**Background**

A firm that rents out survey equipment needs a small unmanned survey boat for rivers, reservoirs and drainage channels. Customers launch it from banks, run it aground and drive it into weed. Each day in repair is a day's rent lost.

**Goals**

- Carry 20 kg of payload in a box up to 230 × 170 × 100 mm, supplied with 12 V, 1 A (M12 A-coded) and Ethernet (M12 D-coded).
- Reach 6 m/s without payload and survey at 1.5 m/s for 4 hours.
- Turn on the spot.
- Float in 150 mm of water fully laden.
- Stay afloat when flooded, with full payload.
- Carry a camera, forward radar, echo sounder, satellite positioning and mobile data link, and the firm's lidar: 102 mm diameter, 78 mm high, 0.9 kg, four M4 on 56 × 64 mm. The lidar should see all round.
- Let one button stop both propellers.
- Allow a battery change without tools, and a drive change with hand tools in 30 minutes.

**Constraints**

- 120 boats a year.
- Own mass 30 kg, for two people to carry.
- At most 1.6 m long and 0.8 m wide. For transport, at most 0.65 m high with removable aerials off.
- 33 V supply, to suit the firm's chargers; 2,200 W of drive power.
- A drive torn off by a rock must not flood the hull.
- People will lean on the hatch (200 N) and grab the lidar (100 N sideways at its top).
- Fresh water with silt and weed; air from 0 to 40 °C; full sun.
- A middle-priced product: cost counts, but less than days out of service.
- The maker is a general equipment builder with machining, welding, sheet-metal, plastics and assembly shops. Outside suppliers offer castings, mouldings, laminates, printed parts, circuit boards, rubber goods and coatings.

---

**What the water and the customers do to it**

Fully laden, the boat weighs about 51 kg. If two people lift it by diagonal handles, each handle takes 51 × 9.81 / 2 = 250 N. A grab at the lidar's top, 214 mm above its deck, puts 100 × 0.214 = 21 N m into the mast's feet. Grounding is normal use, so nothing that turns may be the lowest point.

**Keeping the drives off the bottom**

A flat hull at the full 1.6 × 0.8 m, with about 1 m² of waterplane, sinks only some 51 mm. An 88 mm duct hung under it brings the draught to about 140 mm, and the duct strikes first. A flat hull with recessed drives draws less, but has little side area to hold a course in wind.

I choose a tunnel hull: two keels with a 45 mm deep tunnel between them, and a pocket over each drive. The duct hangs 12 mm clear of the ground. The boat stands on two 4 mm ABS shoes, bonded on as wearing strips.

A rudder alone can't turn a boat on the spot. Two drives 300 mm apart steer by difference of thrust, with no further mechanism.

**A motor that runs wet**

An inboard motor needs a shaft seal, which silt wears, and the hull must be opened to change it. I use a potted outrunner that runs flooded in the hub of a ducted propeller.

At 220 rpm per volt it gives 0.043 N m per ampere, so its rated 1.3 N m takes 30 A. At 6,500 rpm that is 885 W at the shaft. The duct's open ring is 28 cm². Taking 53.5% of shaft power into the jet, the jet leaves at 6.97 m/s at standstill and the thrust is 1,000 × 0.0028 × 6.97² = 136 N. At 6 m/s the jet is about 8.65 m/s and each drive gives 1,000 × 0.0028 × 8.65 × 2.65 = 64 N. The 88 mm pitch advances 9.5 m/s at 6,500 rpm, enough for such a jet.

The 6 mm stainless shaft runs in two water-lubricated phenolic bushes. Ball bearings would need the seal I have just avoided. Going ahead, the rotor hub bears on about 239 mm² of the aft bush: 0.57 MPa. The bushes are pressed in and renewed as wearing parts.

**Losing a drive without losing the boat**

Each drive hangs from a milled 6061 plate that closes a window in the pocket's roof. The thruster's four M5 screws end in blind holes, so tearing them out opens no hole. The motor controller sits on the plate's dry side and is cooled through it.

Six M5 screws clamp the plate to a seat inside the hull through steel sleeves. Of the clamping force, the ABS wall takes only what squeezes a 5 mm sponge gasket to 3.4 mm. All six are reached from below, so thruster, plate and controller come out as one on a single plug.

**Two shells for 120 boats a year**

Hand-laid laminate gives sharper edges but costs hours per boat. An injection tool for a 1.4 m shell can't be repaid at this volume. Both shells are therefore thermoformed and routed: the hull in ABS, averaging 3.6 mm, and the deck in ASA, averaging 3 mm, because ASA stands sunlight. Forming asks for draft and for outer radii of about 7 to 12 mm.

The shells are bonded at a flange under a rubber rail. Three cut ABS frames stiffen them, with a 1.5 mm gap for adhesive because formed walls vary. Two 16 × 10 mm aluminium rails on elastic adhesive carry the equipment.

Poured foam fills 36 litres. With about 21 litres displaced by everything else, that is 57 litres against 51 kg.

**One hatch for battery and payload**

The opening is 562 × 278 mm. The 262 mm wide payload tray passes with 8 mm each side, the 190 mm wide battery with 44 mm. Its two straps are held by thumb screws. The payload tray is 258 × 190 mm inside, with about 110 mm of headroom, and its two sockets are beside it in the fore bulkhead.

A bonded liner makes the lid a box. Two quarter-turn latches press it on a hollow seal, squeezed from 8 to 5.5 mm. The lid, about 1.5 kg at 181 mm, needs 2.7 N m near the horizontal. Four friction inserts of 0.7 N m would hold 2.8 N m, only 4% to spare, and a barely open lid might fall. I use four of 1 N m: 4 × 1 = 4 N m leaves 48% to spare. A webbing stay limits its travel.

**Eyes above the deck**

Two folded 5052 legs and a top plate lift the lidar above the camera. A backing plate under the deck spreads the mast's load. Lidar and camera are bought complete with their motors. The camera's tilt needs about 0.013 N m for a 134 g head 10 mm off balance, and has 0.1 N m; pan has 0.15 N m and lifts nothing. The whip aerials unscrew at their N plugs.

**Making the smaller pieces**

Brackets and trays are laser-cut 5052, folded where needed. Nozzles are moulded in PA6-GF30: at 240 a year a tool is reasonable for a part that takes the knocks. Propellers, stator carriers, cones and most hatch fittings are printed in PA12, which allows their undercuts without tools. Shafts, hubs, tubes and bushes are turned.

**Power and leads**

A removable 33 V, 30 Ah pack feeds a 100 A fuse, a contactor and 50 A per drive. Its 54 cells of 5 Ah weigh about 3.8 kg, its case, board and socket about 2.5 kg: 6.3 kg in all. Six cells in parallel must give 20 A each for the pack's 120 A.

The stop button breaks the contactor's coil circuit and also gates the precharge. A contactor can weld shut, so the button also cuts the autopilot's 5 V, its only supply, and both controllers are set to halt 0.5 s after their last command. When the button is released, the autopilot starts up disarmed. Power parts stand on a raised, covered tray. Signal leads from the stern run along the side foam, the drives have service loops, and nothing is wired to the lid.

**Order of assembly and service**

Seats, rails and frames are bonded into the hull, and the foam is poured. Trays and harness follow. The deck is fitted out loose, then bonded on. Drives go in from below; battery, cover, payload tray and lid go in from above; mast and whips come last. The whips' inner nuts are awkward: they are reached through a drive window with that drive out.

**Check against the brief**

- Payload: box and outlets met, with more room than the box needs: 258 × 190 × 110 mm for 230 × 170 × 100 mm, 1 A at 12 V on M12 A-coded, and Ethernet on M12 D-coded; carrying 20 kg afloat is to be tested.
- 6 m/s: to be tested. Drag must stay below 2 × 64 = 128 N.
- 4 hours at 1.5 m/s: to be tested. 33 × 30 = 990 Wh, and 990 / 4 = 248 W, of which electronics and payload take about 70 W. That leaves the drives 248 − 70 = 178 W, where a 50 Ah pack would leave them 342 W.
- Turning on the spot: to be tested; one drive alone gives 136 × 0.15 = 20 N m.
- Draught: estimated at 124 mm laden; to be tested. Unladen, the stern sits 26 mm deeper than amidships.
- Afloat when flooded: to be tested; only 6 litres in reserve.
- Instruments: all carried. All-round lidar view: missed by two whip shadows of about 1.2° each. Will the firm accept them, or prefer low aerials with less reach?
- One-button stop: met by the circuit, as long as the contactor doesn't weld shut. In case it does, the stop hangs on the autopilot's cut supply and the controllers' own halt; that is to be tested with the contactor bridged.
- Battery change without tools: met; two latches, four thumb screws and one plug are worked by hand. Drive change in 30 minutes: to be tested.
- Own mass: missed, at about 31 kg against 30. With a 50 Ah pack of 9.4 kg the pieces would weigh 33.1 kg; the 30 Ah pack and its narrower cradle bring them to 33.1 − 3.1 − 0.1 = 29.9 kg. Some 21 m of leads, with lugs and ties, add about 1 kg. A still smaller pack would cost survey time, so it has to be worked out where shells, frames and plates can spare that kilogram. A finished boat must be weighed.
- Size: met; 1,406 mm over the fenders, 687 mm over the handles, 546 mm high with whips off.
- 33 V and 2,200 W: met by the pack's and both motors' ratings, 2 × 1,100 = 2,200 W. The drives take 2,200 / 33 = 67 A of the pack's 120 A and the main fuse's 100 A.
- Torn-off drive: to be tested, but likely missed as drawn. The phase wires must break before they pull out of their gland. Their copper holds about 3 × 4 × 220 = 2,640 N, far more than a cable gland grips. They need a joint below the plate that parts at a lighter pull; the model has none yet.
- Hatch at 200 N, lidar at 100 N and handles at 250 N each: to be tested.
- Heat: to be tested; the power board may reach about 70 °C. Cold: to be tested too; at 0 °C the pack gives less than its 990 Wh.
- Silt, weed and grounding: to be tested; the bushes' life in silt and the shoes' on stones are unknown. Sun: ASA is chosen for it, but ageing is to be tested. The hull's sides are ABS, which weathers worse; they may need sheet with an ASA skin.
- Cost: not costed; parts, tooling and hours have to be priced before release.

The hatch's 1 N m inserts load their bonds and screws more than 0.7 N m ones would; whether the printed hinges hold that is to be tested. Fully open, at 110°, the lid leans back on its stay.

The model that follows doesn't yet shed the last kilogram or have the parting joint in the phase wires, and both hold up its release.

design.py (build123d, millimetres) builds the pieces and their assembly, and ends with product, the parts list, where each made piece names the folder of its shop programs. Its other words: bodies: what moves as one, the first standing still; joins: how the copies of a body hold; joints: a tree, each at 0 in the pose drawn; after: joints that move first; holds_by: the pair that keeps a setting, or hand, or load; stops: copies that meet at the end of a range; cables: drawn only; order: each copy with the way it comes from, and how far; show: about six seconds of the product at work; slings: cloth or cord fast to two bodies; carries: the load of its use; yearly: how many are made in a year; spec: the ratings, loads, sizes and flows of such a product; drives: what moves each axis; tools: tool points with their payload. Part 1 of 4:

FILE: design.py
"""Portable tunnel-hull survey boat with two ducted thrusters. x runs forward from the stern rail, y to port, z up from the keels."""
import functools
import math

from build123d import *


LOW, HIGH = (Align.CENTER, Align.CENTER, Align.MIN), (Align.CENTER, Align.CENTER, Align.MAX)
SIDES = (1, -1)  # port, starboard
CLEAR = {3: 3.4, 4: 4.5, 5: 5.5, 6: 6.6}  # clearance holes, ISO 273
PITCH = {3: 0.5, 4: 0.7, 5: 0.8, 6: 1, 8: 1.25}

LENGTH, BEAM, DEPTH = 1400, 640, 260  # moulded depth: tunnel roof to cabin top, on the centreline
HULL_T, DECK_T = 3.6, 3  # mean walls as formed
SEAM_Z = 148
FLANGE_Z, GUNWALE_Z = SEAM_Z + DECK_T, SEAM_Z - HULL_T
SHOULDER_X = 905  # the sides are parallel up to here
RAIL_WALL, RAIL_LIP, RAIL_WIDE, STERN_R = 4, 3, 14, 32
FENDER_WALL, FENDER_LIP, FENDER_GRIP, BOW_FENDER_X, CORNER_FENDER = 3, 2.5, 15, 1196, 70  # thicker rubber over the rail at the bow and the stern's corners
FLANGE_HALF, FLANGE_BOW = BEAM / 2 - RAIL_WALL, LENGTH - RAIL_WALL
FLANGE_CURVE = [(SHOULDER_X, FLANGE_HALF), (1130, FLANGE_HALF), (FLANGE_BOW, 165), (FLANGE_BOW, 50)]  # Bezier points
CHINE_R, COVE_R, CABIN_R, EDGE_R, ROOT_R, FLANGE_R = 12, 8, 7, 7, 8, 10  # a formed sheet wants rounder edges than a laminate

# Hull: at 31 kg it draws about 88 amidships and 114 at the transom; with 20 kg on the payload tray, 124 and 120. Its metacentric height is at least 280 empty and 170 laden
HULL_HALF, KEEL_HALF, TRANSOM_X, TRANSOM_RAKE = 272, 262, 44, 8
HULL_CURVE = [(SHOULDER_X, HULL_HALF), (1110, HULL_HALF), (1356, 135), (1356, 45)]
KEEL_CURVE = [(SHOULDER_X, KEEL_HALF), (980, KEEL_HALF), (1110, 150), (1110, 45)]
RUN_ON = 1.12  # the sides are lofted this much higher than the gunwale, and cut by the flange
FOREFOOT_X, FOREFOOT_Z = 930, 125  # arc of the keels' rise
SHOE_X, SHOE_Y, SHOE_W, SHOE_T = (64, FOREFOOT_X), 237, 24, 4  # wearing strips on which the boat stands and grounds
TUNNEL_Z, TUNNEL_HALF, TUNNEL_MOUTH = 45, 110, 150
POCKET_HALF, POCKET_FLARE, POCKET_FLAT, POCKET_RAMP_X, POCKET_LIP_Z = 52, 5, (90, 294), 560, 86
POCKET_BLEND, DRAIN_Z, KEEL_DRAIN_Z, DRAIN_FLANGE = 15, 72, 29, 24  # a drain for each of the bilge's three troughs; its flange seals on the flat, clear of the chines

# Deck
AFT_DECK_Z, CABIN_Z, HOOD_Z = 233, TUNNEL_Z + DEPTH, 332
DECK_HALF, CABIN_HALF, FOOT_Z = 278, 194, FLANGE_Z - 12  # the deck's blocks begin under its flange
DECK_AFT_X, STEP_AFT_X, STEP_FORE_X, CABIN_AFT_X = 46, 85, 200, 266
DECK_CURVE = [(SHOULDER_X, DECK_HALF), (1125, DECK_HALF), (1378, 145), (1378, 45)]
CABIN_CORNER = 0.07  # the cabin top's fore corner is the bow curve at this scale
PAD_W, PAD_H, PAD_R, PAD_RISE, PAD_DRAFT, PAD_Z = 138, 64, 10, 3, 60, 272  # raised field on the cabin's aft face
HOOD = [(924, 100), (960, 143), (1318, 83)]
HOOD_SLOPE, RIDGE_SLOPE = (972, HOOD_Z, 1316, 203), (1062, HOOD_Z, 1316, 216)
RIDGE_FLANK = [(980, 122, 329), (1062, 101, HOOD_Z), (1306, 70, 207)]
PLINTH_X, PLINTH_HALF, PLINTH_DRAFT = 1180, 63, 2
DOME_PLINTH_X, DOME_PLINTH_HALF, DOME_PLINTH_Z = 1304, 50, 240
DOME_SUNK, DOME_SCOOP_R, DOME_SCOOP_H, DOME_SCOOP_DRAFT = 0.6, 42, 36, 32
BOSS_X, BOSS_Y, BOSS_Z, BOSS_D = 1172, 180, 216, 47

# Hatch
HATCH_X, LID_L, LID_W, LID_R, LID_H, LID_T, LID_DRAFT, LID_EDGE = 598, 630, 342, 62, 14, 3, 3, 5
LID_Z = CABIN_Z + 4
COAMING_L, COAMING_W, COAMING_R, COAMING_H, COAMING_RIM, COAMING_DRAFT = 602, 318, 50, 9.5, 20, 35
SEAL_T, SEAL_W, SEAL_INSET = 8, 10, 9  # hollow sponge, squeezed to 5.5 by 0.07 N/mm: 120 N in all, 31 N at each cam
LINER_L, LINER_W, LINER_R, LINER_RIM, LINER_H, LINER_T, LINER_DRAFT, LINER_EDGE = 560, 276, 36, 14, 20, 2, 10, 6  # makes a box of the lid
DISH_D, DISH_DEEP, LATCH_X, LATCH_Y = 100, 10, 150, -50
GRIP_L, GRIP_W = 84, 18
SPINDLE_D, SQUARE, LATCH_SPIGOT_D, LATCH_BODY_D, LATCH_BOSS_D, STOP_D = 18, 13, 24, 30, 58, 10
CAM_T, CAM_W, CAM_HUB_D, CAM_REACH, STUD_RISE, STUD_HEAD = 8, 20, 36, 116, 2, 2.75  # a stud in the cam's tip sets the squeeze, with 3 to spare, and clears the payload
SPIGOT_Z, GRIP_HUB_D, SHIM_T, LATCH_PLAY = 0.2, 28, 0.5, 0.05  # the spindle is shimmed to this end play, 0.2 at the stud
KEEPER_Y, KEEPER_W, KEEPER_T, KEEPER_LAND, KEEPER_RAMP, KEEPER_TOE = 118, 36, 6, 26, 30, 0.8  # the ramp on which that stud draws the lid down
GROOVE_Z, GROOVE_W, GROOVE_D = -9, 3.3, 14.2  # squeezes an O-ring 14 x 2.5 by 20%
HINGE_X, HINGE_Y, HINGE_Z, HINGE_R, HINGE_OPEN = 170, 181, CABIN_Z + 9, 6, 110
KNUCKLE, LUG, LUG_EAR, LUG_EAR_H, LUG_SCREW, LEAF_L, LEAF_SCREW, LEAF_GRIP = 44, 14, 10, 5.4, 41, 60, 7, 12
CARTRIDGE_D, HINGE_PIN, PIN_GRIP, HINGE_FLAT = 8, 5, 10, 0.7  # four friction cartridges give 4 N m, the lid's weight 2.7 at most
SKIRT_SCREW_Z = 4.5  # above the lid's rim
STAY_X, STAY_DECK_Y, STAY_LID_Y, STAY_W, STAY_T, STAY_END, STAY_BEND = 672, -174, -70, 16, 1.2, 12, 10
ANCHOR_L, ANCHOR_W, ANCHOR_H, ANCHOR_FLOOR, ANCHOR_SPIGOT, BLOCK_BOND = 40, 20, 10, 4, 7, 0.1

# Deck fittings
WHIP_X, WHIP_Y, WHIP_TOP, WHIP_D = 143, 164, 864, 18
WHIP_FLANGE_D, WHIP_FLANGE_T, RISER_D, RISER_COLLAR_D, RISER_H, RISER_COLLAR_H = 74, 5, 20, 24, 111, 24
BEVEL_W, BEVEL_H = 6, 1.5
RISER_STUD, RISER_STUD_L, RISER_BORE, STUD_HOLE = 16, 22, 10, 16.5  # M16 x 1.5; the bore passes the lead's SMA plug, 9.2 across corners
N_THREAD, N_PITCH, N_LONG, N_PIN, FERRULE_D, FERRULE_H = 15.875, 1.058, 12, 1.65, 20, 20  # N-type coaxial socket, IEC 61169-16, 5/8-24
N_MOUTH, N_DEEP, N_BORE, N_CONTACT_D, N_CONTACT_H = 8.1, 9.1, 7, 3, 5  # its mouth takes the plug's sleeve
JACK_FLANGE_T, JACK_D, JACK_PITCH, JACK_L, CRIMP_D, CRIMP_L = 3, 16, 1, 8, 7, 12  # a bulkhead jack M16 x 1 with the lead's braid crimped to its body
RISER_TAP_L, RISER_CORE_L = 11, 14
WHIP_BACKING, WHIP_BACKING_T = 90, 4  # takes a knock on the whip to the deck's corners
GASKET_T, GASKET_SET, GASKET_INSET = 1, 0.8, 0.5  # free, squeezed and set back from the edge
DOME_D, DOME_BASE_D, DOME_BASE_H, DOME_H, AFT_DOME_X, FORE_DOME_X = 68, 80, 11, 32, 143, 1264
STUB_D, STUB_H, STUB_BASE_D = 12, 77, 30
PANEL_X, PANEL_Z, PANEL_L, PANEL_W, PANEL_T, PANEL_PITCH, PANEL_HOLE = 371, 270, 130, 56, 3, 38, 22.2
PANEL_SCREWS = [(x, y) for x in (-58, 58) for y in (-21, 21)]
CAP_D, CAP_H = 30, 17
SOCKET_CODES = {"Charge socket": (2, 3.6, 90), "Payload socket": (3, 2.4, 210), "Data socket": (8, 1, 330)}  # poles, their size and the key's angle: no plug fits another's socket
LIGHT_X, LIGHT_Z, LIGHT_L, LIGHT_W, LIGHT_H = 828, 277, 94, 38, 17
LENS_X, LED_PITCH, LEDS = 7, 12, 4
LIGHT_SCREW, LIGHT_TAP, LIGHT_HOLE = 32, 7.5, 8
VENT_X, PAYLOAD_GLAND_X = 480, 660  # to port; the gland lets a payload's lead out to a probe in the water, and is blanked until then
HANDLES = [(250, 293, 0), (897, 291, -1.5)]  # x, y and turn on the port side
CLAMP_X, CLAMP_L, CLAMP_W, CLAMP_T, CLAMP_SCREW, WEB_T = 94, 46, 17, 2, 14, 2
LOOP_X, LOOP_W, LOOP_OUT, HANDLE_DROP, HANDLE_D = 59, 20, 42, 44, 16

# Mast and sensors
MAST_X, MAST_L, MAST_W, MAST_H, MAST_T, MAST_TOP_T = 1012, 80, 160, 136, 2.5, 4
MAST_FOOT, MAST_HEAD, MAST_SCREW_X, MAST_FOOT_Y, MAST_HEAD_Y = 40, 26, 25, 49, 62
MAST_WINDOWS = [[(-31, 118), (8, 118), (-31, 76)], [(-24, 70), (31, 70), (31, 118), (20, 118)]]
LIDAR_D, LIDAR_H, LIDAR_BASE_H, LIDAR_CAP_H, LIDAR_PLUG_Z = 102, 78, 22, 8, 10
LIDAR_SCREWS = [(x, y) for x in (-28, 28) for y in (-32, 32)]
IMU_X, IMU_L, IMU_W, IMU_H, IMU_SCREW, IMU_EAR = -8, 36, 42, 21, 23, 2.5
MAST_GLAND = (1024, 95)
CAMERA_X, CAMERA_D, CAMERA_BASE_H, CAMERA_WAIST_D, TILT_Z, HEAD_R, HEAD_W = 1113, 126, 60, 104, 80, 36, 50
CAMERA_SCREWS, CAMERA_TAP = [(x, y) for x in (-28, 28) for y in (-28, 28)], 10
CAMERA_GASKET_T, CAMERA_GASKET_SET, CAMERA_GASKET_BORE, CAMERA_SPACER_D = 3, 2, 60, 12  # closed-cell EPDM sponge: 100 N at each screw brings the base down on its spacers
RADAR_W, RADAR_H, RADAR_T, RADAR_Z, RADAR_PLUG = 85, 60, 17, 312, -6
RADAR_SCREWS = [(y, z) for y in (-49, 49) for z in (-20, 8)]
RADAR_BACKING_T = 4  # a bonded nut plate: the radar comes off from outside
BACKING_X, BACKING_HALF, BACKING_T = (968, 1160), 55, 3

# Thruster, along its own z from the nozzle's inlet
DRIVE_Y, INLET_X = 150, 205
AXIS_Z, BORE_R, DUCT_L, NOZZLE_L, NOZZLE_PAD_Y, TIP_GAP = 56, 38, 78, 90, 46, 0.8  # the nozzle hangs 12 clear of the ground
NOZZLE_T, BORE_DRAFT, BELL_L, LIP_R, RIB_T, VANE_L = 3, 0.7, 8, 44, 2, 12
NOZZLE_SCREWS = [(x, z) for x in (-15, 15) for z in (-28, -64)]
HUB_R, BASE_FORE, BASE_AFT, TAIL_FORE, TAIL_TIP = 23.5, 4, -18, -75, -112
VANE_ANGLES, TAIL_SCREW_ANGLES, TAIL_SCREW_Z, TAIL_FLAT_R, TAIL_PLAY = range(90, 450, 72), (234, 306), -70, 40, 0.15  # the tail comes off by two screws from below, and the propeller after it
DUCT_MID = (HUB_R + BORE_R) / 2
ARM_ANGLES, ARM_SCREW_Z, FOOT_R, FOOT_H, FOOT_W, FOOT_AFT, FLAT_R = (45, 135, 225, 315), -10, 42, 6, 7, -17, 45.5
TUBE_D, TUBE_BORE, TUBE_AFT, TUBE_FLANGE_D, TUBE_FLANGE_T, TUBE_SCREW_R, TUBE_SCREW_ANGLES = 16, 10, -56.5, 28, 3, 11, (30, 150, 270)
SHAFT_D, SHAFT_PLAY, END_PLAY = 6, 0.08, 0.2  # it runs in two bushes of phenolic laminate, which the water lubricates and cools
BUSH_BORE = 6.1  # reamed oversize: it closes as the bush is pressed in, and again as it swells in water
BUSH_L, BUSH_FLANGE_T, BUSH_PRESS, THRUST_D = 10, 2.5, 0.05, 20  # going ahead, the hub presses on the aft one's flange with 136 N: 0.6 MPa at 4.5 m/s
FLUTE_W, FLUTE_DEEP, FLUTE_ANGLES = 1.5, 0.8, (0, 90, 180, 270)  # two flutes in the bore and four in the flange bring the water in and let the silt out
COLLAR_D, COLLAR_L, SHAFT_FLAT, SHAFT_FLAT_L, HUB_BORE = 15, 8, 0.5, 6, 5  # going astern, the collar bears on the fore bush
SHAFT_TAIL, CLIP_D, CLIP_GROOVE_D, CLIP_T, CLIP_GROOVE_W = 2.75, 9, 4, 0.7, 0.75  # DIN 6799 size 4 behind the rotor hub
LEAD_IN, BREAK = 0.3, 0.5  # chamfers at bores and at outer edges
COLLAR_Z = BASE_FORE + TUBE_FLANGE_T + BUSH_FLANGE_T + END_PLAY
STATOR_D, STATOR_FORE, STATOR_L, AIR_GAP = 35, -22, 34, 0.6
RING_D, RING_BORE, RING_FORE, RING_AFT, ROTOR_AFT = 43, 40, -23, -63, -68
PROP_FORE, PROP_AFT, PROP_PITCH, BLADES, BLADE_Z, PROP_SCREW_R, FLUSH_D = -19, -71, 88, 3, -43, 13, 5
BLADE_SECTIONS = [(14, 26, 4.4), (23, 33, 3.6), (31, 37, 2.8), (38, 38, 2)]  # radius, chord, thickness
NOSE_TIP, NOSE_SCREW_X, NOSE_SEAT_Z, NOSE_HEAD_ROOM, NOSE_KNEE_Z = 42, 18, 12, 6.2, 20
LEAD_R, LEAD_ANGLES, LEAD_D, LEAD_BEND = 16.5, (70, 90, 110), 4.4, 25  # three phase wires of 4 mm2
GUARD_T, GUARD_TAB_W, GUARD_TAB_L, GUARD_RINGS, GUARD_SPOKE = 1.5, 9, 16.5, [(31.5, 33), (40, 43.5)], 3
TAPPING_PILOT, TAPPING_CLEAR = 2.4, 3.2
MOUNT_T, MOUNT_W, MOUNT_EDGE, MOUNT_SCREW_Y, MOUNT_SCREW_Z = 3, 48, 6, 18, (-84, 12)
PLATE_X, PLATE_L, PLATE_W, PLATE_T, PLATE_R, MOTOR_GLAND = 183, 174, 88, 5, 10, 20
PLATE_Z = AXIS_Z + NOZZLE_PAD_Y + MOUNT_T
PLATE_SCREW_X, PLATE_SCREW_Y = (-77, 33, 77), 35  # behind and ahead of the nozzle, where a driver reaches them: thruster, plate and controller come out downward as one
PLATE_SCREWS = [(x, side * PLATE_SCREW_Y) for x in PLATE_SCREW_X for side in SIDES]
WINDOW_L, WINDOW_W, WINDOW_R, ISLAND_Z, ISLAND_PLAY = 136, 50, 8, 12, 0.4  # the plate's island stands in the hull's window
SEAT_W, SEAT_T, SEAT_BED = 86, 6, 1  # the seat lies inside the hull, on a bed of elastic adhesive
SLEEVE_D, SLEEVE_L, SLEEVE_HOLE, SEAL_WASHER_T = 8, 8, 8.5, 1  # the screws clamp plate, sleeves and seat, metal on metal, and don't touch the hull
DRIVE_GASKET_T, DRIVE_GASKET_SET = 5, SLEEVE_L - SEAT_BED - HULL_T  # closed-cell EPDM sponge, squeezed by 1.6 with 0.5 kN in all; still by 1.1 where the wall is formed 0.5 thin
POCKET_Z = PLATE_Z + PLATE_T + DRIVE_GASKET_SET
ESC_X, ESC_L, ESC_W, ESC_H, ESC_EAR = -18, 72, 46, 30, 2.5
ESC_SCREWS = [(x, y) for x in (-41, 41) for y in (-8, 8)]
ESC_PLUG, PLUG_WALL, PLUG_GRIP, PLUG_PRESS = (18, 32, 18), 2, 8, 0.03  # a keyed plug for power and CAN; its shroud grips the socket

# Structure and equipment inside
FLOOR_Z, KEEL_FLOOR_Z = TUNNEL_Z + HULL_T, SHOE_T + HULL_T
BULKHEAD_T, BULKHEAD_RIM, AFT_BULKHEAD_X, FLOOR_FRAME_X, FORE_BULKHEAD_X, FLOOR_FRAME_Z, SILL_Z = 4, 26, 278, 700, 895, 100, 136
BOND, FILLET_GAP = 0.12, 1.5  # a bulkhead stands on the tunnel's roof; all round, a fillet of adhesive takes up what the formed walls stray
BEARER_Y, BEARER_W, BEARER_H, BEARER_X = 70, 16, 10, (288, 893)
BEARER_BED = 2  # elastic adhesive: over 40 K each end of a bar slips 0.8 on the hull, at 0.3 MPa of shear
BEARER_Z = FLOOR_Z + BEARER_BED + BEARER_H
FOAM_Y, FOAM_Z, FOAM_DENSITY = 168, (118, 215), 32  # kg/m3; swamped, 36 litres of foam and 21 of everything else float the 51 kg of boat and payload
KEEL_FOAM_Z, STERN_FOAM_Z, STERN_FOAM_HALF, SOUNDER_WELL = 34, 90, 100, (70, 50)  # the bilge's three troughs stay open under the foam
BAY_SOCKET_Y, BAY_SOCKET_Z, BAY_SOCKET_HOLE, BAY_SOCKET_L = 188, 235, 16.2, 14  # the payload's own outlets in the fore bulkhead, M12 to IEC 61076-2-101: power to port, Ethernet to starboard
TRAY_T, TRAY_LIP = 2, 16
POWER_X, POWER_L, POWER_W, POWER_T, POWER_SCREW, POWER_POST = 360, 130, 260, 1.5, 56, 60  # on posts, above the waterline
COVER_T, COVER_POST, COVER_LIP, COVER_PLAY, GROMMET_HOLE = 2, 100, 12, 0.5, 12
CRADLE_X, CRADLE_SCREW, CRADLE_LIP, CRADLE_TAB, CRADLE_WINDOW, CRADLE_WINDOW_R = 560, 85, 18, 100, (150, 84), 10
FLARE, FLARE_ANGLE = 8, 30  # the cradle's lips lead in a pack that comes down up to 8 aside
BATTERY_L, BATTERY_W, BATTERY_H, MAT_L, MAT_W, MAT_T, MAT_SET = 196, 190, 124, 150, 36, 6, 4  # two sponge strips press it against the straps
STRAP_W, STRAP_T, STRAP_SCREW, STRAP_END = 30, 3, 112, 122
STRAP_POST = TRAY_T + MAT_SET + BATTERY_H
BRAIN_X, BRAIN_L, BRAIN_W, BRAIN_SCREW, BUFFER_D, BUFFER_H, POST_HOLE = 807, 168, 276, 76, 15, 15, 18
PAYLOAD_X, PAYLOAD_L, PAYLOAD_W, PAYLOAD_LIP, PAYLOAD_SCREW, PAYLOAD_POST = 787, 194, 262, 30, 73, 100
LASHING_L, LASHING_W, LASHING_Z, LASHING_AT = 30, 5, 17, 50  # slots in the payload tray's lips, for straps 25 wide
BOARD_L, BOARD_W, BOARD_T, BOARD_EDGE, BOARD_AT, STANDOFF_H = 100, 120, 1.6, 4, (0, 66), 6
HEAT_PAD_L, HEAT_PAD_W, HEAT_PAD_T, HEAT_PAD_AT = 50, 70, 5, (-2, -11)  # squeezed under the board's converters, it leads their heat into the tray
BOARD_SCREWS = [(x * (BOARD_L / 2 - BOARD_EDGE), y * (BOARD_W / 2 - BOARD_EDGE)) for x in SIDES for y in SIDES]
# bought units on the trays: place, size, screw pattern
POWER_UNITS = {"Contactor": ((20, -78), (56, 56, 58), (20, 14)), "Fuse holder": ((0, -38), (84, 18, 26), (30, 0)), "Negative bar": ((20, -14), (56, 22, 18), (14, 0)),
               "Branch fuses": ((-31, -88), (36, 72, 26), (0, 24))}
UNIT_STUDS = {"Contactor": {"in": (-13, 0), "out": (13, 0)}, "Fuse holder": {"in": (26, 0), "tap": (0, 0), "out": (-26, 0)}, "Negative bar": {"port": (-18, 0), "starboard": (0, 0), "in": (18, 0)},
              "Branch fuses": {"in": (0, -26), "starboard": (0, -10), "port": (0, 6), "tap": (0, 26)}}
BRAIN_UNITS = {"Computer": ((-14, 74), (104, 112, 52), (40, 44)), "Router": ((-18, -88), (96, 76, 26), (36, 28)), "Navigation unit": ((-24, -16), (84, 52, 24), (32, 0)),
               "Autopilot": ((61, -6), (44, 84, 17), (0, 32)), "Radio receiver": ((60, -106), (30, 46, 13), (0, 15))}
LEAK_PROBE_X, SOUNDER_AT, SOUNDER_D, SOUNDER_H = 230, (780, 192), 50, 35  # a probe lies aft in each keel; the sounder is bedded on the bottom and sounds through it
SOCKET_D, SOCKET_H, SOCKET_GRIP, STUD_H = 10, 9, 6, 11  # keyed M8 and SMA sockets on the cases, and the power units' studs
M8_THREAD, SMA_THREAD = (8, 1), (6.35, 0.706)  # IEC 61076-2-104 and IEC 61169-15
PLUG_D, PLUG_RISE, PLUG_ARM, SMA_D, SMA_RISE = 11, 12, 24, 9, 16  # an angled M8 plug and a straight SMA plug, from the socket's top; 30 or more stay clear under the payload tray
SHELF_L, SHELF_H = 24, 26  # the computer's sockets stand low, on both ends of its case
# each socket's place, and the heading of its angled plug; an SMA socket has none
UNIT_SOCKETS = {"Computer": {"router": (-40, -44, -90), "board": (-40, 44, 90), "autopilot": (40, -14, -90), "radar": (40, 22, 0), "sounder": (40, 44, 90)},
                "Router": {"computer": (-36, 26, 90), "starboard whip": (-36, -26, None), "port whip": (-20, -26, None), "board": (-2, -26, -90), "data": (16, -26, -90),
                           "bay": (34, -26, -90), "camera": (34, 0, 0), "lidar": (34, 30, 0)},
                "Navigation unit": {"aft dome": (-11, 16, None), "fore dome": (-11, -2, None), "inertial": (29, 10, 0), "autopilot": (7, -14, 0)},
                "Autopilot": {"navigation": (3, -10, 180), "computer": (3, 10, 180), "receiver": (3, -30, -90), "starboard": (16, -30, -90), "port": (16, 30, 90), "board": (3, 30, 90)},
                "Radio receiver": {"stub": (-8, 0, None), "autopilot": (4, -14, 90)}}
BOARD_PLUG_H = 7
BOARD_PLUGS = {"battery": (-24, -53), "precharge": (0, -53), "coil": (20, -53),
               "router": (43, -45), "starboard light": (43, -28), "port light": (43, -11), "computer": (43, 18), "bay": (43, 30), "autopilot": (43, 44),
               "start": (-43, -45), "display": (-43, -28), "stop": (-43, -11), "payload": (-43, 20), "starboard leak": (-43, 33), "port leak": (-43, 46)}
# each lead leaves the power tray by a grommet in line with its plug or stud, at this height
PLUG_WAYS = {"router": 40, "starboard light": 47, "port light": 54, "computer": 40, "bay": 69, "autopilot": 47, "start": 60, "display": 60, "stop": 60, "payload": 44, "starboard leak": 62, "port leak": 44}
STUD_WAYS = {("Fuse holder", "in"): 78, ("Negative bar", "in"): 78, ("Branch fuses", "starboard"): 58, ("Branch fuses", "port"): 76, ("Negative bar", "port"): 50, ("Negative bar", "starboard"): 68}


def both_sides(half):
    return [(x, -y) for x, y in half] + half[::-1]


def across(half):
    """A cross-section's corners, from its port half."""
    return half + [(-y, z) for y, z in half[::-1]]


def mitre(wall, draft):
    """How far the foot of a drafted face moves along its ground on the wall's other side."""
    return wall * math.tan(math.radians(90 - draft) / 2)


def side_y(z):
    """Half-width of the deck's leaning side."""
    return DECK_HALF - (DECK_HALF - CABIN_HALF) * (z - FLANGE_Z) / (CABIN_Z - FLANGE_Z)


def on_side(side, x, z):
    return Plane((x, side * side_y(z), z), x_dir=(-side, 0, 0), z_dir=(0, side * (CABIN_Z - FLANGE_Z), DECK_HALF - CABIN_HALF)).location


def on_flange(side, x, y, turn):
    return Location((x, side * y, FLANGE_Z), (0, 0, side * turn + (0 if side > 0 else 180)))


def slope(x0, z0, x1, z1):
    return Plane((x0, 0, z0), z_dir=(z0 - z1, 0, x1 - x0))


def tower(half, top, draft, over=0):
    """A drafted block from under the flange, by the port half of its outline at the top."""
    with BuildPart() as block:
        with BuildSketch(Plane.XY.offset(FOOT_Z)):
            Polygon(*both_sides(half), align=None)
            offset(amount=(top - FOOT_Z) * math.tan(math.radians(draft)), kind=Kind.INTERSECTION)
        extrude(amount=top - FOOT_Z + over, dir=(0, 0, 1), taper=draft)
    return block.part


def waterplane(aft, curve):
    """A plan outline: square stern, parallel sides, curved shoulders and a blunt bow."""
    curve = [tuple(point)[:2] for point in curve]
    (shoulder, half), (bow, nose) = curve[0], curve[-1]
    with BuildSketch() as plan:
        with BuildLine():
            Polyline(*dict.fromkeys([(shoulder, half), (aft, half), (aft, -half), (shoulder, -half)]))
            Bezier(*curve)
            Bezier(*[(x, -y) for x, y in curve])
            Line((bow, nose), (bow, -nose))
        make_face()
    return plan.sketch


@functools.cache
def flange_plan():
    with BuildSketch() as plan:
        add(waterplane(RAIL_WALL, FLANGE_CURVE))
        fillet(plan.vertices().group_by(Axis.X)[0], STERN_R)
    return plan.sketch


def creases(part, above, hollow=False):
    """The outside edges, or the hollow ones, over a height at which two faces meet at an angle."""
    found, rims = [], [(face, set(face.edges())) for face in part.faces()]
    for edge in part.edges():
        middle = edge @ 0.5
        normals = [face.normal_at(middle) for face, rim in rims if edge in rim]
        if middle.Z > above and len(normals) == 2 and normals[0].get_angle(normals[1]) > 3 and part.is_inside(middle + normals[0] - normals[1]) == hollow:
            found.append(edge)
    return found


def sheet_margin(z, align):
    """The flat of the mould round a shell, from which its flange is trimmed."""
    with BuildPart() as margin:
        with Locations((LENGTH / 2, 0, z)):
            Box(LENGTH + 100, BEAM + 100, 40, align=align)
    return margin.part


def drill(holes, wall):
    for place, d in holes:
        with Locations(place * Pos(0, 0, -wall / 2)):
            Cylinder(d / 2, wall + 3, mode=Mode.SUBTRACT)


DRIVE_PLATES = [Pos(PLATE_X, side * DRIVE_Y, PLATE_Z) for side in SIDES]
THRUSTERS = [Plane((INLET_X, side * DRIVE_Y, AXIS_Z), x_dir=(0, 1, 0), z_dir=(1, 0, 0)).location for side in SIDES]
HANDLE_PLACES = [on_flange(side, *handle) for side in SIDES for handle in HANDLES]
CLAMPS = [handle * Pos(end * CLAMP_X, 0, 0) for handle in HANDLE_PLACES for end in SIDES]
CLAMP_SCREWS = [clamp * Pos(end * CLAMP_SCREW, 0, 0) for clamp in CLAMPS for end in SIDES]
DRAINS = [Plane((TRANSOM_X + TRANSOM_RAKE * (1 - z / GUNWALE_Z), y, z), x_dir=(0, 1, 0), z_dir=(-GUNWALE_Z, 0, -TRANSOM_RAKE)).location
          for y, z in ((0, DRAIN_Z), (SHOE_Y, KEEL_DRAIN_Z), (-SHOE_Y, KEEL_DRAIN_Z))]
HULL_HOLES = [*[(Pos(0, 0, -FLANGE_Z + GUNWALE_Z) * at * Rot(180, 0, 0), CLEAR[4]) for at in CLAMP_SCREWS], *[(at, STUD_HOLE) for at in DRAINS],
              *[(plate * Pos(x, y, POCKET_Z - PLATE_Z) * Rot(180, 0, 0), SLEEVE_HOLE) for plate in DRIVE_PLATES for x, y in PLATE_SCREWS]]


@functools.cache
def hull_plug(wall=0):
    """The hull's outside, or with a wall its inside, as its mould has it."""
    under = -2 * HULL_T
    with BuildPart() as pocket:
        flare = (POCKET_Z - under) * math.tan(math.radians(POCKET_FLARE))
        with BuildSketch(Plane.YZ):
            Polygon((-POCKET_HALF - flare, under), (POCKET_HALF + flare, under), (POCKET_HALF, POCKET_Z), (-POCKET_HALF, POCKET_Z), align=None)
            if wall:
                offset(amount=wall, kind=Kind.INTERSECTION)
        extrude(amount=SHOULDER_X)
        split(bisect_by=slope(POCKET_FLAT[1], POCKET_Z, POCKET_RAMP_X, 0).offset(wall), keep=Keep.BOTTOM)
        split(bisect_by=slope(TRANSOM_X + TRANSOM_RAKE, POCKET_LIP_Z, POCKET_FLAT[0], POCKET_Z).offset(wall), keep=Keep.BOTTOM)  # the lip that keeps air out
        fillet(pocket.edges().group_by(Axis.Z)[-1].filter_by(Axis.Y), POCKET_BLEND + wall)
        fillet([edge for edge in creases(pocket.part, 0) if edge.center().X > TRANSOM_X], COVE_R + wall)
    with BuildPart() as plug:
        with BuildSketch():
            add(waterplane(TRANSOM_X + TRANSOM_RAKE, KEEL_CURVE))
        with BuildSketch(Plane.XY.offset(RUN_ON * GUNWALE_Z)):
            add(waterplane(TRANSOM_X + TRANSOM_RAKE * (1 - RUN_ON), [Vector(keel) * (1 - RUN_ON) + Vector(top) * RUN_ON for keel, top in zip(KEEL_CURVE, HULL_CURVE)]))
        loft(ruled=True)
        if wall:
            offset(amount=-wall)
        with BuildSketch(Plane.XZ):
            with BuildLine():
                TangentArc((FOREFOOT_X, SHOE_T + wall), (LENGTH, FOREFOOT_Z + wall * 1.1), tangent=(1, 0))
                Polyline((LENGTH, FOREFOOT_Z + wall * 1.1), (LENGTH, under), (0, under), (0, SHOE_T + wall), (FOREFOOT_X, SHOE_T + wall))
            make_face()
        extrude(amount=BEAM, both=True, mode=Mode.SUBTRACT)
        with BuildSketch(Plane.YZ):
            Polygon((-TUNNEL_MOUTH, 0), (0, -TUNNEL_Z), (TUNNEL_MOUTH, 0), (TUNNEL_HALF, TUNNEL_Z), (-TUNNEL_HALF, TUNNEL_Z), align=None)
            fillet(vertices().group_by(Axis.Y)[-1], 3 * COVE_R)
            if wall:
                offset(amount=wall)
        extrude(amount=LENGTH, mode=Mode.SUBTRACT)
        with Locations(*[(0, side * DRIVE_Y) for side in SIDES]):
            add(pocket.part, mode=Mode.SUBTRACT)
        fillet([edge for edge in creases(plug.part, -1) if edge.center().Z < GUNWALE_Z], CHINE_R - wall)
        add(sheet_margin(GUNWALE_Z + wall, LOW))
        fillet(plug.faces().filter_by(Plane.XY).sort_by(Axis.Z)[-2].inner_wires().edges(), COVE_R + wall)  # under the flange
    return plug.part


def drive_window(grow=0):
    with BuildSketch() as window:
        RectangleRounded(WINDOW_L + 2 * grow, WINDOW_W + 2 * grow, WINDOW_R + grow)
    return window.sketch


def make_hull():
    with BuildPart() as hull:
        add(hull_plug())
        add(hull_plug(HULL_T), mode=Mode.SUBTRACT)
        with BuildSketch(Plane.XY.offset(SEAM_Z + 1)):
            add(flange_plan())
        extrude(amount=-DEPTH, mode=Mode.INTERSECT)
        with BuildSketch(Plane.XY.offset(POCKET_Z)):
            with Locations(*[(PLATE_X, side * DRIVE_Y) for side in SIDES]):
                add(drive_window())
        extrude(amount=2 * HULL_T, both=True, mode=Mode.SUBTRACT)
        drill(HULL_HOLES, HULL_T)
    return hull.part


WHIPS = [Pos(WHIP_X, side * WHIP_Y, AFT_DECK_Z) for side in SIDES]
DOMES = [Pos(AFT_DOME_X, 0, AFT_DECK_Z), Pos(FORE_DOME_X, 0, DOME_PLINTH_Z - DOME_SUNK)]
STUB = Pos(BOSS_X, BOSS_Y, BOSS_Z)
PANELS = [on_side(side, PANEL_X, PANEL_Z) for side in SIDES]
PORTS = [panel * Pos(k * PANEL_PITCH, 0, 0) for panel in PANELS for k in (-1, 0, 1)]
LIGHTS = [on_side(side, LIGHT_X, LIGHT_Z) * Rot(0, 0, 90 + side * 90) for side in SIDES]
VENT, PAYLOAD_GLAND = (on_side(1, x, PANEL_Z) for x in (VENT_X, PAYLOAD_GLAND_X))
MAST, CAMERA = Pos(MAST_X, 0, HOOD_Z), Pos(CAMERA_X, 0, HOOD_Z)
MAST_FEET = [MAST * Pos(x * MAST_SCREW_X, y * MAST_FOOT_Y, 0) for x in SIDES for y in SIDES]
MAST_GLANDS = [Pos(MAST_GLAND[0], side * MAST_GLAND[1], HOOD_Z) for side in SIDES]
RADAR = Pos(PLINTH_X + (HOOD_Z - RADAR_Z) * math.tan(math.radians(PLINTH_DRAFT)), 0, RADAR_Z) * Rot(0, -PLINTH_DRAFT, 0) * Plane.YZ.location
HINGES = [Pos(HATCH_X + end * HINGE_X, HINGE_Y, HINGE_Z) for end in SIDES]
HINGE_FEET = [hinge * Pos(end * LUG_SCREW, 0, CABIN_Z - HINGE_Z) for hinge in HINGES for end in SIDES]
DECK_HOLES = [*[(at, CLEAR[3]) for at in HINGE_FEET], *[(at, CLEAR[4]) for at in CLAMP_SCREWS], *[(CAMERA * Pos(x, y, 0), CLEAR[4]) for x, y in CAMERA_SCREWS],
              *[(panel * Pos(x, y, 0), CLEAR[4]) for panel in PANELS for x, y in PANEL_SCREWS], *[(RADAR * Pos(x, y, 0), CLEAR[4]) for x, y in RADAR_SCREWS],
              *[(light * Pos(end * LIGHT_SCREW, 0, 0), CLEAR[4]) for light in LIGHTS for end in SIDES], *[(at, CLEAR[5]) for at in MAST_FEET], *[(at, LIGHT_HOLE) for at in LIGHTS],
              *[(at, 12.2) for at in (*DOMES, STUB, VENT, *MAST_GLANDS, RADAR)], *[(at, STUD_HOLE) for at in (*WHIPS, CAMERA, PAYLOAD_GLAND)], *[(at, 22.5) for at in PORTS]]


def coaming_plan(inset):
    with BuildSketch() as plan:
        RectangleRounded(COAMING_L - 2 * inset, COAMING_W - 2 * inset, COAMING_R - inset)
    return plan.sketch


def cabin_block(wall):
    top = [(SHOULDER_X + (x - SHOULDER_X) * CABIN_CORNER, CABIN_HALF + (y - DECK_HALF) * CABIN_CORNER) for x, y in DECK_CURVE]
    run_on = (FOOT_Z - FLANGE_Z) / (CABIN_Z - FLANGE_Z)
    with BuildPart() as cabin:
        with BuildSketch(Plane.XY.offset(FOOT_Z)):  # foredeck
            add(waterplane(SHOULDER_X, [Vector(low) * (1 - run_on) + Vector(high) * run_on for low, high in zip(DECK_CURVE, top)]))
        with BuildSketch(Plane.XY.offset(CABIN_Z)):
            add(waterplane(SHOULDER_X, top))
        loft(ruled=True)
        with BuildSketch(Plane.YZ):  # cabin
            Polygon(*across([(CABIN_HALF, CABIN_Z), (side_y(FOOT_Z), FOOT_Z)]), align=None)
        extrude(amount=SHOULDER_X, dir=(1, 0, 0))
        with BuildSketch(Plane.XZ):  # the raked stern and the step down to the aft deck
            stern = DECK_AFT_X + (STEP_AFT_X - DECK_AFT_X) * (FOOT_Z - FLANGE_Z) / (AFT_DECK_Z - FLANGE_Z)
            Polygon((0, FOOT_Z), (stern, FOOT_Z), (STEP_AFT_X, AFT_DECK_Z), (STEP_FORE_X, AFT_DECK_Z), (CABIN_AFT_X, CABIN_Z), (0, CABIN_Z), align=None)
            fillet(vertices().sort_by_distance((STEP_FORE_X, AFT_DECK_Z))[0], ROOT_R)
        extrude(amount=BEAM, both=True, mode=Mode.SUBTRACT)
        if wall:
            offset(amount=-wall)
        fillet(creases(cabin.part, FLANGE_Z), CABIN_R - wall)
        run, rise = CABIN_AFT_X - STEP_FORE_X, CABIN_Z - AFT_DECK_Z
        with BuildSketch(Plane((STEP_FORE_X + run * (PAD_Z - AFT_DECK_Z) / rise, 0, PAD_Z), x_dir=(0, -1, 0), z_dir=(-rise, 0, run)).offset(-wall)):
            inset = mitre(wall, PAD_DRAFT)
            RectangleRounded(PAD_W - 2 * inset, PAD_H - 2 * inset, PAD_R - inset)
        extrude(amount=PAD_RISE, taper=PAD_DRAFT)
        with BuildSketch(Plane.XY.offset(CABIN_Z - wall)):
            with Locations((HATCH_X, 0)):
                add(coaming_plan(mitre(wall, COAMING_DRAFT)))
        extrude(amount=COAMING_H, taper=COAMING_DRAFT)
        fillet(creases(cabin.part, AFT_DECK_Z), EDGE_R - wall)
        fillet(creases(cabin.part, AFT_DECK_Z, hollow=True), ROOT_R + wall)
    return cabin.part


@functools.cache
def hood_block():
    with BuildPart() as flank:  # what is taken off each side of the ridge
        a, b, c = map(Vector, RIDGE_FLANK)
        with BuildSketch(Plane(a, z_dir=(b - a).cross(c - a))):
            Rectangle(LENGTH, LENGTH)
        extrude(amount=RIDGE_FLANK[0][1])
        split(bisect_by=slope(*HOOD_SLOPE), keep=Keep.TOP)
        fillet(flank.edges().sort_by_distance(a)[0], ROOT_R)
        mirror(about=Plane.XZ)
    with BuildPart() as plinth:
        add(tower([(MAST_X, PLINTH_HALF), (PLINTH_X, PLINTH_HALF)], HOOD_Z, PLINTH_DRAFT, 40))
        fillet(plinth.edges().filter_by(Plane.XY, reverse=True), EDGE_R + 2)
    with BuildPart() as seat:
        add(tower([(PLINTH_X + 20, DOME_PLINTH_HALF), (DOME_PLINTH_X, DOME_PLINTH_HALF)], DOME_PLINTH_Z, PLINTH_DRAFT))
        fillet(creases(seat.part, FLANGE_Z), EDGE_R)
    with BuildPart() as hood:
        with Locations((PLINTH_X, 0, FOOT_Z - 10)):
            Box(BEAM, BEAM, DEPTH, align=LOW)
        split(bisect_by=slope(*RIDGE_SLOPE), keep=Keep.BOTTOM)
        add([plinth.part, seat.part])
        fillet(creases(hood.part, FLANGE_Z, hollow=True), ROOT_R)
        add(flank.part, mode=Mode.SUBTRACT)
        add(tower(HOOD, HOOD_Z, PLINTH_DRAFT), mode=Mode.INTERSECT)
        fillet(creases(hood.part, FLANGE_Z), EDGE_R)
    return hood.part


@functools.cache
def deck_plug(wall=0):
    """The deck's outside, as its mould has it, or with a wall its inside."""
    with BuildPart() as hood:
        add(hood_block())
        if wall:
            offset(amount=-wall)
    with BuildPart() as boss:
        Cone(BOSS_D / 2 + 3 - wall, BOSS_D / 2 - wall, BOSS_Z - GUNWALE_Z, align=HIGH)
        fillet(boss.edges().sort_by(Axis.Z)[-1], EDGE_R - wall)
    with BuildPart() as scoop:  # the dome's seat runs back into the ridge
        foot = DOME_SCOOP_R + mitre(wall, DOME_SCOOP_DRAFT)
        Cone(foot, foot + DOME_SCOOP_H * math.tan(math.radians(DOME_SCOOP_DRAFT)), DOME_SCOOP_H, align=LOW)
        fillet(scoop.edges().sort_by(Axis.Z)[0], ROOT_R + wall)
    with BuildPart() as plug:
        add([cabin_block(wall), sheet_margin(FLANGE_Z - wall, HIGH)])
        fillet(plug.faces().filter_by(Plane.XY).sort_by(Axis.Z)[1].inner_wires().edges(), FLANGE_R + wall)
        add(hood.part)
        with Locations(*[(BOSS_X, side * BOSS_Y, BOSS_Z - wall) for side in SIDES]):
            add(boss.part)
        fillet([edge for edge in creases(plug.part, FLANGE_Z, hollow=True) if edge.center().X > SHOULDER_X], ROOT_R + wall)
        with Locations(DOMES[1] * Pos(0, 0, -wall)):
            add(scoop.part, mode=Mode.SUBTRACT)
    return plug.part


def hatch_opening():
    return Pos(HATCH_X, 0) * coaming_plan(COAMING_RIM)


def make_deck():
    with BuildPart() as deck:
        add(deck_plug())
        add(deck_plug(DECK_T), mode=Mode.SUBTRACT)
        with BuildSketch(Plane.XY.offset(SEAM_Z - 1)):
            add(flange_plan())
        extrude(amount=DEPTH, mode=Mode.INTERSECT)
        with BuildSketch(Plane.XY.offset(CABIN_Z)):
            add(hatch_opening())
        extrude(amount=2 * COAMING_H, mode=Mode.SUBTRACT)
        drill(DECK_HOLES, DECK_T)
    return deck.part


# Shapes that many pieces share

def turned(*outline):
    """A solid of revolution about z, from (radius, z) corners."""
    with BuildPart() as piece:
        with BuildSketch(Plane.XZ):
            Polygon(*outline, align=None)
        revolve(axis=Axis.Z)
    return piece.part


def flat(sketch, thickness):
    with BuildPart() as piece:
        with BuildSketch():
            add(sketch)
        extrude(amount=thickness)
    return piece.part


def holes(places, d):
    with Locations(*places):
        Circle(d / 2, mode=Mode.SUBTRACT)


def ring(outside, bore, thickness):
    with BuildPart() as piece:
        with BuildSketch():
            Circle(outside / 2)
            Circle(bore / 2, mode=Mode.SUBTRACT)
        extrude(amount=thickness)
    return piece.part


def polar(radius, angles):
    return [(radius * math.cos(math.radians(a)), radius * math.sin(math.radians(a))) for a in angles]


def folded(corners, thickness, width, plane=Plane.XZ):
    """A strip bent along its outer corners, with an inner radius of one thickness; the metal lies left of the way."""
    with BuildPart() as strip:
        with BuildSketch(plane):
            points = [Vector(c) for c in corners]
            normals = [(b - a).normalized().rotate(Axis.Z, 90) for a, b in zip(points, points[1:])]
            inner = [p + (m + n) * thickness / (1 + m.dot(n)) for p, m, n in zip(points, [normals[0], *normals], [*normals, normals[-1]])]
            outline = Polygon(*(points + inner[::-1]), align=None)
            for p, q, m, n in zip(points[1:], inner[1:], normals, normals[1:]):
                for corner, radius in zip((p, q), (2, 1) if m.cross(n).Z > 0 else (1, 2)):
                    fillet(vertices().sort_by_distance(corner)[0], radius * thickness)
        extrude(amount=width / 2, both=True)
    return strip.part


# Rub rail, fenders, keel shoes and handles

def make_rub_rail():
    with BuildPart() as rail:
        with BuildSketch(Plane.XY.offset(GUNWALE_Z - RAIL_LIP)):
            add(flange_plan())
            offset(amount=RAIL_WALL)
        extrude(amount=FLANGE_Z - GUNWALE_Z + 2 * RAIL_LIP)
        fillet(rail.edges().filter_by(Axis.Z, reverse=True), RAIL_LIP)
        with BuildSketch(Plane.XY.offset(GUNWALE_Z)):
            add(flange_plan())
        extrude(amount=FLANGE_Z - GUNWALE_Z, mode=Mode.SUBTRACT)
        with BuildSketch(Plane.XY.offset(SEAM_Z)):
            add(flange_plan())
            offset(amount=RAIL_WALL - RAIL_WIDE)
        extrude(amount=RAIL_WIDE, both=True, mode=Mode.SUBTRACT)
    return rail.part


def fender(zone):
    """A length of the heavy trim, which is pushed on over the rail."""
    low, high = GUNWALE_Z - RAIL_LIP, FLANGE_Z + RAIL_LIP
    with BuildPart() as trim:
        with BuildSketch(Plane.XY.offset(low - FENDER_LIP)):
            add(flange_plan())
            offset(amount=RAIL_WALL + FENDER_WALL)
        extrude(amount=high - low + 2 * FENDER_LIP)
        fillet(trim.edges().filter_by(Axis.Z, reverse=True), RAIL_LIP + 1)
        with BuildSketch(Plane.XY.offset(low)):
            add(flange_plan())
            offset(amount=RAIL_WALL)
        extrude(amount=high - low, mode=Mode.SUBTRACT)
        with BuildSketch(Plane.XY.offset(SEAM_Z)):
            add(flange_plan())
            offset(amount=-FENDER_GRIP)
        extrude(amount=RAIL_WIDE, both=True, mode=Mode.SUBTRACT)
        with Locations(zone):
            Box(BEAM, 2 * BEAM, 2 * DEPTH, mode=Mode.INTERSECT)
    return trim.part


def make_bow_fender():
    return fender((BOW_FENDER_X + BEAM / 2, 0))


def make_corner_fender():
    return fender((CORNER_FENDER - BEAM / 2, 1.5 * BEAM - CORNER_FENDER))


def shoe_flat():
    with BuildSketch() as plan:
        with Locations((sum(SHOE_X) / 2, 0)):
            SlotOverall(SHOE_X[1] - SHOE_X[0], SHOE_W)
    return plan.sketch


def make_keel_shoe():
    return flat(shoe_flat(), SHOE_T)


def make_handle():
    hang = -12
    with BuildPart() as handle:
        with BuildSketch():  # webbing ends under the clamps
            with Locations(*[(end * (LOOP_X + CLAMP_X + CLAMP_L / 2) / 2, 0) for end in SIDES]):
                Rectangle(CLAMP_X + CLAMP_L / 2 - LOOP_X, CLAMP_W - 1)
            holes([(end * CLAMP_X + k * CLAMP_SCREW, 0) for end in SIDES for k in SIDES], CLEAR[4])
        extrude(amount=WEB_T)
        for end in SIDES:  # loops over the rail
            with BuildSketch(Plane.YZ.offset(end * LOOP_X)):
                with BuildLine():
                    ThreePointArc((-4, 0), (LOOP_OUT / 2, 14), (LOOP_OUT + 3, hang - 4))
                    Line((LOOP_OUT + 3, hang - 4), (LOOP_OUT - 2, hang - 4))
                    ThreePointArc((LOOP_OUT - 2, hang - 4), (LOOP_OUT / 2, 10.5), (2, 0))
                    Line((2, 0), (-4, 0))
                make_face()
            extrude(amount=LOOP_W / 2, both=True)
        with BuildLine() as bight:
            ThreePointArc((-LOOP_X, LOOP_OUT, hang), (0, LOOP_OUT, -HANDLE_DROP), (LOOP_X, LOOP_OUT, hang))
        way = bight.line.edge()
        with BuildSketch(Plane(way @ 0, z_dir=way % 0)):
            Circle(HANDLE_D / 2 - 1)
        sweep(path=way)
        with Locations(*[Plane(way @ (k / 16), z_dir=way % (k / 16)) for k in range(3, 14)]):  # ribs of the rubber grip
            Cylinder(HANDLE_D / 2 + 0.5, 5)
    return handle.part


def clamp_flat():
    with BuildSketch() as plan:
        RectangleRounded(CLAMP_L, CLAMP_W, 4)
        holes([(end * CLAMP_SCREW, 0) for end in SIDES], CLEAR[4])
    return plan.sketch


def make_handle_clamp():
    return flat(clamp_flat(), CLAMP_T)


# Hatch

DISH_Z = LID_H - DISH_DEEP
LATCHES = [Pos(HATCH_X + end * LATCH_X, LATCH_Y, LID_Z + DISH_Z) for end in SIDES]
LINER_Z = LID_H - LID_T - LINER_H
KEEPER_Z = CABIN_Z - DECK_T - BLOCK_BOND - KEEPER_T - LID_Z - DISH_Z  # from the dish's floor
CAM_Z = KEEPER_Z - STUD_HEAD - STUD_RISE  # the cam's upper face
GRIP_Z = SPIGOT_Z + SHIM_T
SKIRT = Plane((0, LID_W / 2 - SKIRT_SCREW_Z * math.tan(math.radians(LID_DRAFT)), SKIRT_SCREW_Z), x_dir=(1, 0, 0), z_dir=(0, 1, math.tan(math.radians(LID_DRAFT)))).location
SKIRT_HOLES = [Pos(end * HINGE_X + k * LEAF_SCREW, 0, 0) * SKIRT for end in SIDES for k in SIDES]

LID_HOLES = [*[(at, CLEAR[3]) for at in SKIRT_HOLES], *[(Pos(end * LATCH_X, LATCH_Y, DISH_Z), LATCH_SPIGOT_D + 0.5) for end in SIDES]]


def lid_plug(wall=0, under=0):
    """The lid's outside, or with a wall its inside; it runs on under the rim."""
    inset = wall - under * math.tan(math.radians(LID_DRAFT))
    with BuildPart() as plug:
        with BuildSketch(Plane.XY.offset(-under)):
            RectangleRounded(LID_L - 2 * inset, LID_W - 2 * inset, LID_R - inset)
        extrude(amount=LID_H + under - wall, taper=LID_DRAFT)
        fillet(plug.edges().group_by(Axis.Z)[-1], LID_EDGE - wall)
        with Locations(*[(end * LATCH_X, LATCH_Y, LID_H - wall) for end in SIDES]):
            Cone(DISH_D / 2 - 5 + 0.7 * wall, DISH_D / 2 + 0.7 * wall, DISH_DEEP, align=HIGH, mode=Mode.SUBTRACT)
        dishes = plug.edges().filter_by(GeomType.CIRCLE).filter_by(lambda e: e.is_closed).group_by(Axis.Z)
        fillet(dishes[-1], 4.5 - wall)
        fillet(plug.edges().filter_by(GeomType.CIRCLE).filter_by(lambda e: e.is_closed).group_by(Axis.Z)[0], 2 + wall)
    return plug.part


def make_lid():
    with BuildPart() as lid:
        add(lid_plug())
        add(lid_plug(LID_T, 1), mode=Mode.SUBTRACT)
        drill(LID_HOLES, LID_T)
    return lid.part


def liner_plug(wall=0):
    """The liner's outside, or with a wall its inside."""
    inset = LINER_RIM + mitre(wall, LINER_DRAFT)
    with BuildPart() as plug:
        with BuildSketch(Plane.XY.offset(LINER_H - LINER_T + wall)):
            RectangleRounded(LINER_L - 2 * inset, LINER_W - 2 * inset, LINER_R - inset)
        extrude(amount=LINER_T - LINER_H, taper=LINER_DRAFT)
        fillet(plug.edges().group_by(Axis.Z)[0], LINER_EDGE - wall)
        with Locations((0, 0, LINER_H - LINER_T + wall)):  # the flat of its mould
            Box(LINER_L + 100, LINER_W + 100, LINER_H, align=LOW)
        fillet(plug.faces().filter_by(Plane.XY).sort_by(Axis.Z)[1].inner_wires().edges(), LINER_EDGE - LINER_T + wall)
    return plug.part


def liner_plan():
    with BuildSketch() as plan:
        RectangleRounded(LINER_L, LINER_W, LINER_R)
        holes([(end * LATCH_X, LATCH_Y) for end in SIDES], LATCH_BODY_D + 1)
    return plan.sketch


def make_lid_liner():
    with BuildPart() as liner:
        add(liner_plug())
        add(liner_plug(LINER_T), mode=Mode.SUBTRACT)
        with BuildSketch(Plane.XY.offset(-1)):
            add(liner_plan())
        extrude(amount=LINER_H + 2, mode=Mode.INTERSECT)
    return liner.part


def make_lid_seal():
    with BuildPart() as seal:  # a hollow D, drawn solid
        with BuildSketch():
            add(coaming_plan(SEAL_INSET))
            add(coaming_plan(SEAL_INSET + SEAL_W), mode=Mode.SUBTRACT)
        extrude(amount=SEAL_T)
        fillet(seal.edges().group_by(Axis.Z)[0], 3)
    return seal.part


def make_latch_handle():
    with BuildPart() as handle:
        with BuildSketch(Plane.XY.offset(GRIP_Z)):
            SlotOverall(GRIP_L, GRIP_W)
            Circle(GRIP_HUB_D / 2)
        extrude(amount=DISH_DEEP - 2 * GRIP_Z)
        fillet(handle.edges().group_by(Axis.Z)[-1], 2.5)
        with Locations((0, 0, GRIP_Z)):
            Cylinder(SPINDLE_D / 2 - 0.15, GRIP_Z - CAM_Z, align=HIGH)
        with Locations((0, 0, GROOVE_Z)):
            add(ring(SPINDLE_D + 1, GROOVE_D, GROOVE_W), mode=Mode.SUBTRACT)
        with BuildSketch(Plane.XY.offset(CAM_Z)):
            RectangleRounded(SQUARE - 0.4, SQUARE - 0.4, 1.5)
        extrude(amount=0.4 - CAM_T)
        with Locations((0, 0, CAM_Z - CAM_T)):  # heat-set insert M5
            Cylinder(3, 11, align=LOW, mode=Mode.SUBTRACT)
    return handle.part


def make_latch_boss():
    bore, flange, face = SPINDLE_D / 2 + 0.1, LINER_Z - DISH_Z - BOND, CAM_Z + SHIM_T + LATCH_PLAY
    beside, along = (CAM_W + STOP_D) / 2, CAM_HUB_D / 2
    with BuildPart() as boss:
        add(turned((bore, -0.4), (bore + 0.6, SPIGOT_Z), (LATCH_SPIGOT_D / 2, SPIGOT_Z), (LATCH_SPIGOT_D / 2, -LID_T), (LATCH_BODY_D / 2, -LID_T), (LATCH_BODY_D / 2, flange),
                   (LATCH_BOSS_D / 2, flange), (LATCH_BOSS_D / 2, face), (bore, face)))
        with Locations((-beside, -along, face), (along, beside, face)):  # the cam's two stops
            Cylinder(STOP_D / 2, CAM_T, align=HIGH)
    return boss.part


def cam_flat():
    with BuildSketch() as plan:
        with Locations((0, -CAM_REACH / 2)):
            SlotCenterToCenter(CAM_REACH, CAM_W, rotation=90)
        Circle(CAM_HUB_D / 2)
        RectangleRounded(SQUARE, SQUARE, 1, mode=Mode.SUBTRACT)
    return plan.sketch


def make_latch_cam():
    with BuildPart() as cam:
        add(flat(cam_flat(), CAM_T))
        drill([(Pos(0, -CAM_REACH, CAM_T), 5)], CAM_T)  # tapped M5
    return cam.part


def make_latch_keeper():
    land, toe = KEEPER_LAND / 2, KEEPER_LAND / 2 + KEEPER_RAMP
    with BuildPart() as keeper:
        with BuildSketch(Plane.XZ):
            Polygon((-land, 0), (land, 0), (toe, KEEPER_T - KEEPER_TOE), (toe, KEEPER_T), (-land, KEEPER_T), align=None)
        extrude(amount=KEEPER_W / 2, both=True)
        fillet(keeper.edges().filter_by(Axis.Z), 3)
    return keeper.part


def sector(r0, r1, a0, a1):
    Polygon(*polar(r0, (a0,)), *polar(r1, (a0, (a0 + a1) / 2, a1)), *polar(r0, (a1,)), align=None)


def keyed(d, way):
    """A round section with a flat above or below, across the hinge's axis."""
    Circle(d / 2)
    with Locations((0, way * (d - HINGE_FLAT))):
        Rectangle(d, d, mode=Mode.SUBTRACT)


def make_hinge_block():
    foot, end = CABIN_Z - HINGE_Z, KNUCKLE / 2 + LUG
    with BuildPart() as block:
        with BuildSketch(Plane.YZ):
            Circle(HINGE_R)
            Polygon((-HINGE_R, 0), (-HINGE_R, foot), (HINGE_R + 1, foot), (HINGE_R, 0), align=None)
        extrude(amount=end, both=True)
        with BuildSketch(Plane.XY.offset(foot)):  # ears for the screws
            RectangleRounded(2 * (end + LUG_EAR), 2 * HINGE_R, 3)
        extrude(amount=LUG_EAR_H)
        with BuildSketch(Plane.YZ):  # room for the leaf's knuckle; the web under it ends blunt on both sides
            Circle(HINGE_R + 0.5)
            sector(0.1, 3 * HINGE_R, -45, 100)
            sector(0.1, 3 * HINGE_R, 90, 225)
        extrude(amount=KNUCKLE / 2, both=True, mode=Mode.SUBTRACT)
        with BuildSketch(Plane.YZ):
            keyed(CARTRIDGE_D + 0.2, -1)
        extrude(amount=end, both=True, mode=Mode.SUBTRACT)
        with Locations(*[(side * LUG_SCREW, 0, foot) for side in SIDES]):  # heat-set inserts M3
            Cylinder(2, LUG_EAR_H, align=LOW, mode=Mode.SUBTRACT)
    return block.part


LEAF_SEAT = Pos(0, -HINGE_Y, LID_Z - HINGE_Z) * SKIRT  # on the lid's skirt, from the hinge's axis
LEAF_T = 3


def make_hinge_leaf():
    with BuildPart() as leaf:
        with BuildSketch(Plane(LEAF_SEAT)):
            RectangleRounded(LEAF_L, 9, 2)
        extrude(amount=LEAF_T)
        with BuildSketch(Plane.YZ):
            Circle(HINGE_R)
            Polygon((-8, -4), (0, -4), (0, 3), (-8, 3), align=None)
        extrude(amount=KNUCKLE / 2 - 0.3, both=True)
        with Locations(*[LEAF_SEAT * Pos(end * LEAF_SCREW, 0, LEAF_GRIP) for end in SIDES]):  # the screws go through the knuckle, where the friction's torque comes in
            Cylinder(CLEAR[3] / 2, 3 * LEAF_GRIP, mode=Mode.SUBTRACT)
            Cylinder(3.2, HINGE_R, align=LOW, mode=Mode.SUBTRACT)
        with BuildSketch(*[Plane.YZ.offset(end * KNUCKLE / 2) for end in SIDES]):
            keyed(HINGE_PIN + 0.2, 1)
        extrude(amount=PIN_GRIP + 0.5, both=True, mode=Mode.SUBTRACT)
    return leaf.part


def make_hinge_cartridge():
    with BuildPart() as cartridge:
        with BuildSketch(Plane.YZ):
            keyed(CARTRIDGE_D, -1)
        extrude(amount=LUG)
        with BuildSketch(Plane.YZ):
            Circle(HINGE_PIN / 2 + 0.02)
        extrude(amount=LUG - 2, mode=Mode.SUBTRACT)
    return cartridge.part


def make_hinge_pin():
    with BuildPart() as pin:
        with BuildSketch(Plane.YZ.offset(-PIN_GRIP)):
            Circle(HINGE_PIN / 2)
        extrude(amount=PIN_GRIP + LUG - 2)
        with Locations((0, 0, HINGE_PIN / 2 - HINGE_FLAT)):  # the flat that keys it in the leaf
            Box(PIN_GRIP, HINGE_PIN, HINGE_PIN, align=(Align.MAX, Align.CENTER, Align.MIN), mode=Mode.SUBTRACT)
    return pin.part


STAY_DECK = Vector(STAY_DECK_Y, CABIN_Z - DECK_T - BLOCK_BOND - ANCHOR_H)  # y and z of the stay's two screws
STAY_LID = Vector(STAY_LID_Y, LID_Z + LINER_Z - BLOCK_BOND - ANCHOR_H)
STAY_L = (Vector(HINGE_Y, HINGE_Z) + (STAY_LID - Vector(HINGE_Y, HINGE_Z)).rotate(Axis.Z, -HINGE_OPEN) - STAY_DECK).length  # taut with the lid open


def make_stay_anchor():
    with BuildPart() as anchor:
        with BuildSketch():
            RectangleRounded(ANCHOR_L, ANCHOR_W, 4)
        extrude(amount=ANCHOR_H)
        Cylinder(ANCHOR_SPIGOT / 2, STAY_T, align=HIGH)  # the washer seats on this
        with BuildSketch(Plane.XY.offset(ANCHOR_FLOOR)):  # trap for a nut M4, ISO 4032
            RegularPolygon(3.65, 6, major_radius=False)
        extrude(amount=ANCHOR_H, mode=Mode.SUBTRACT)
        Hole(CLEAR[4] / 2)
    return anchor.part
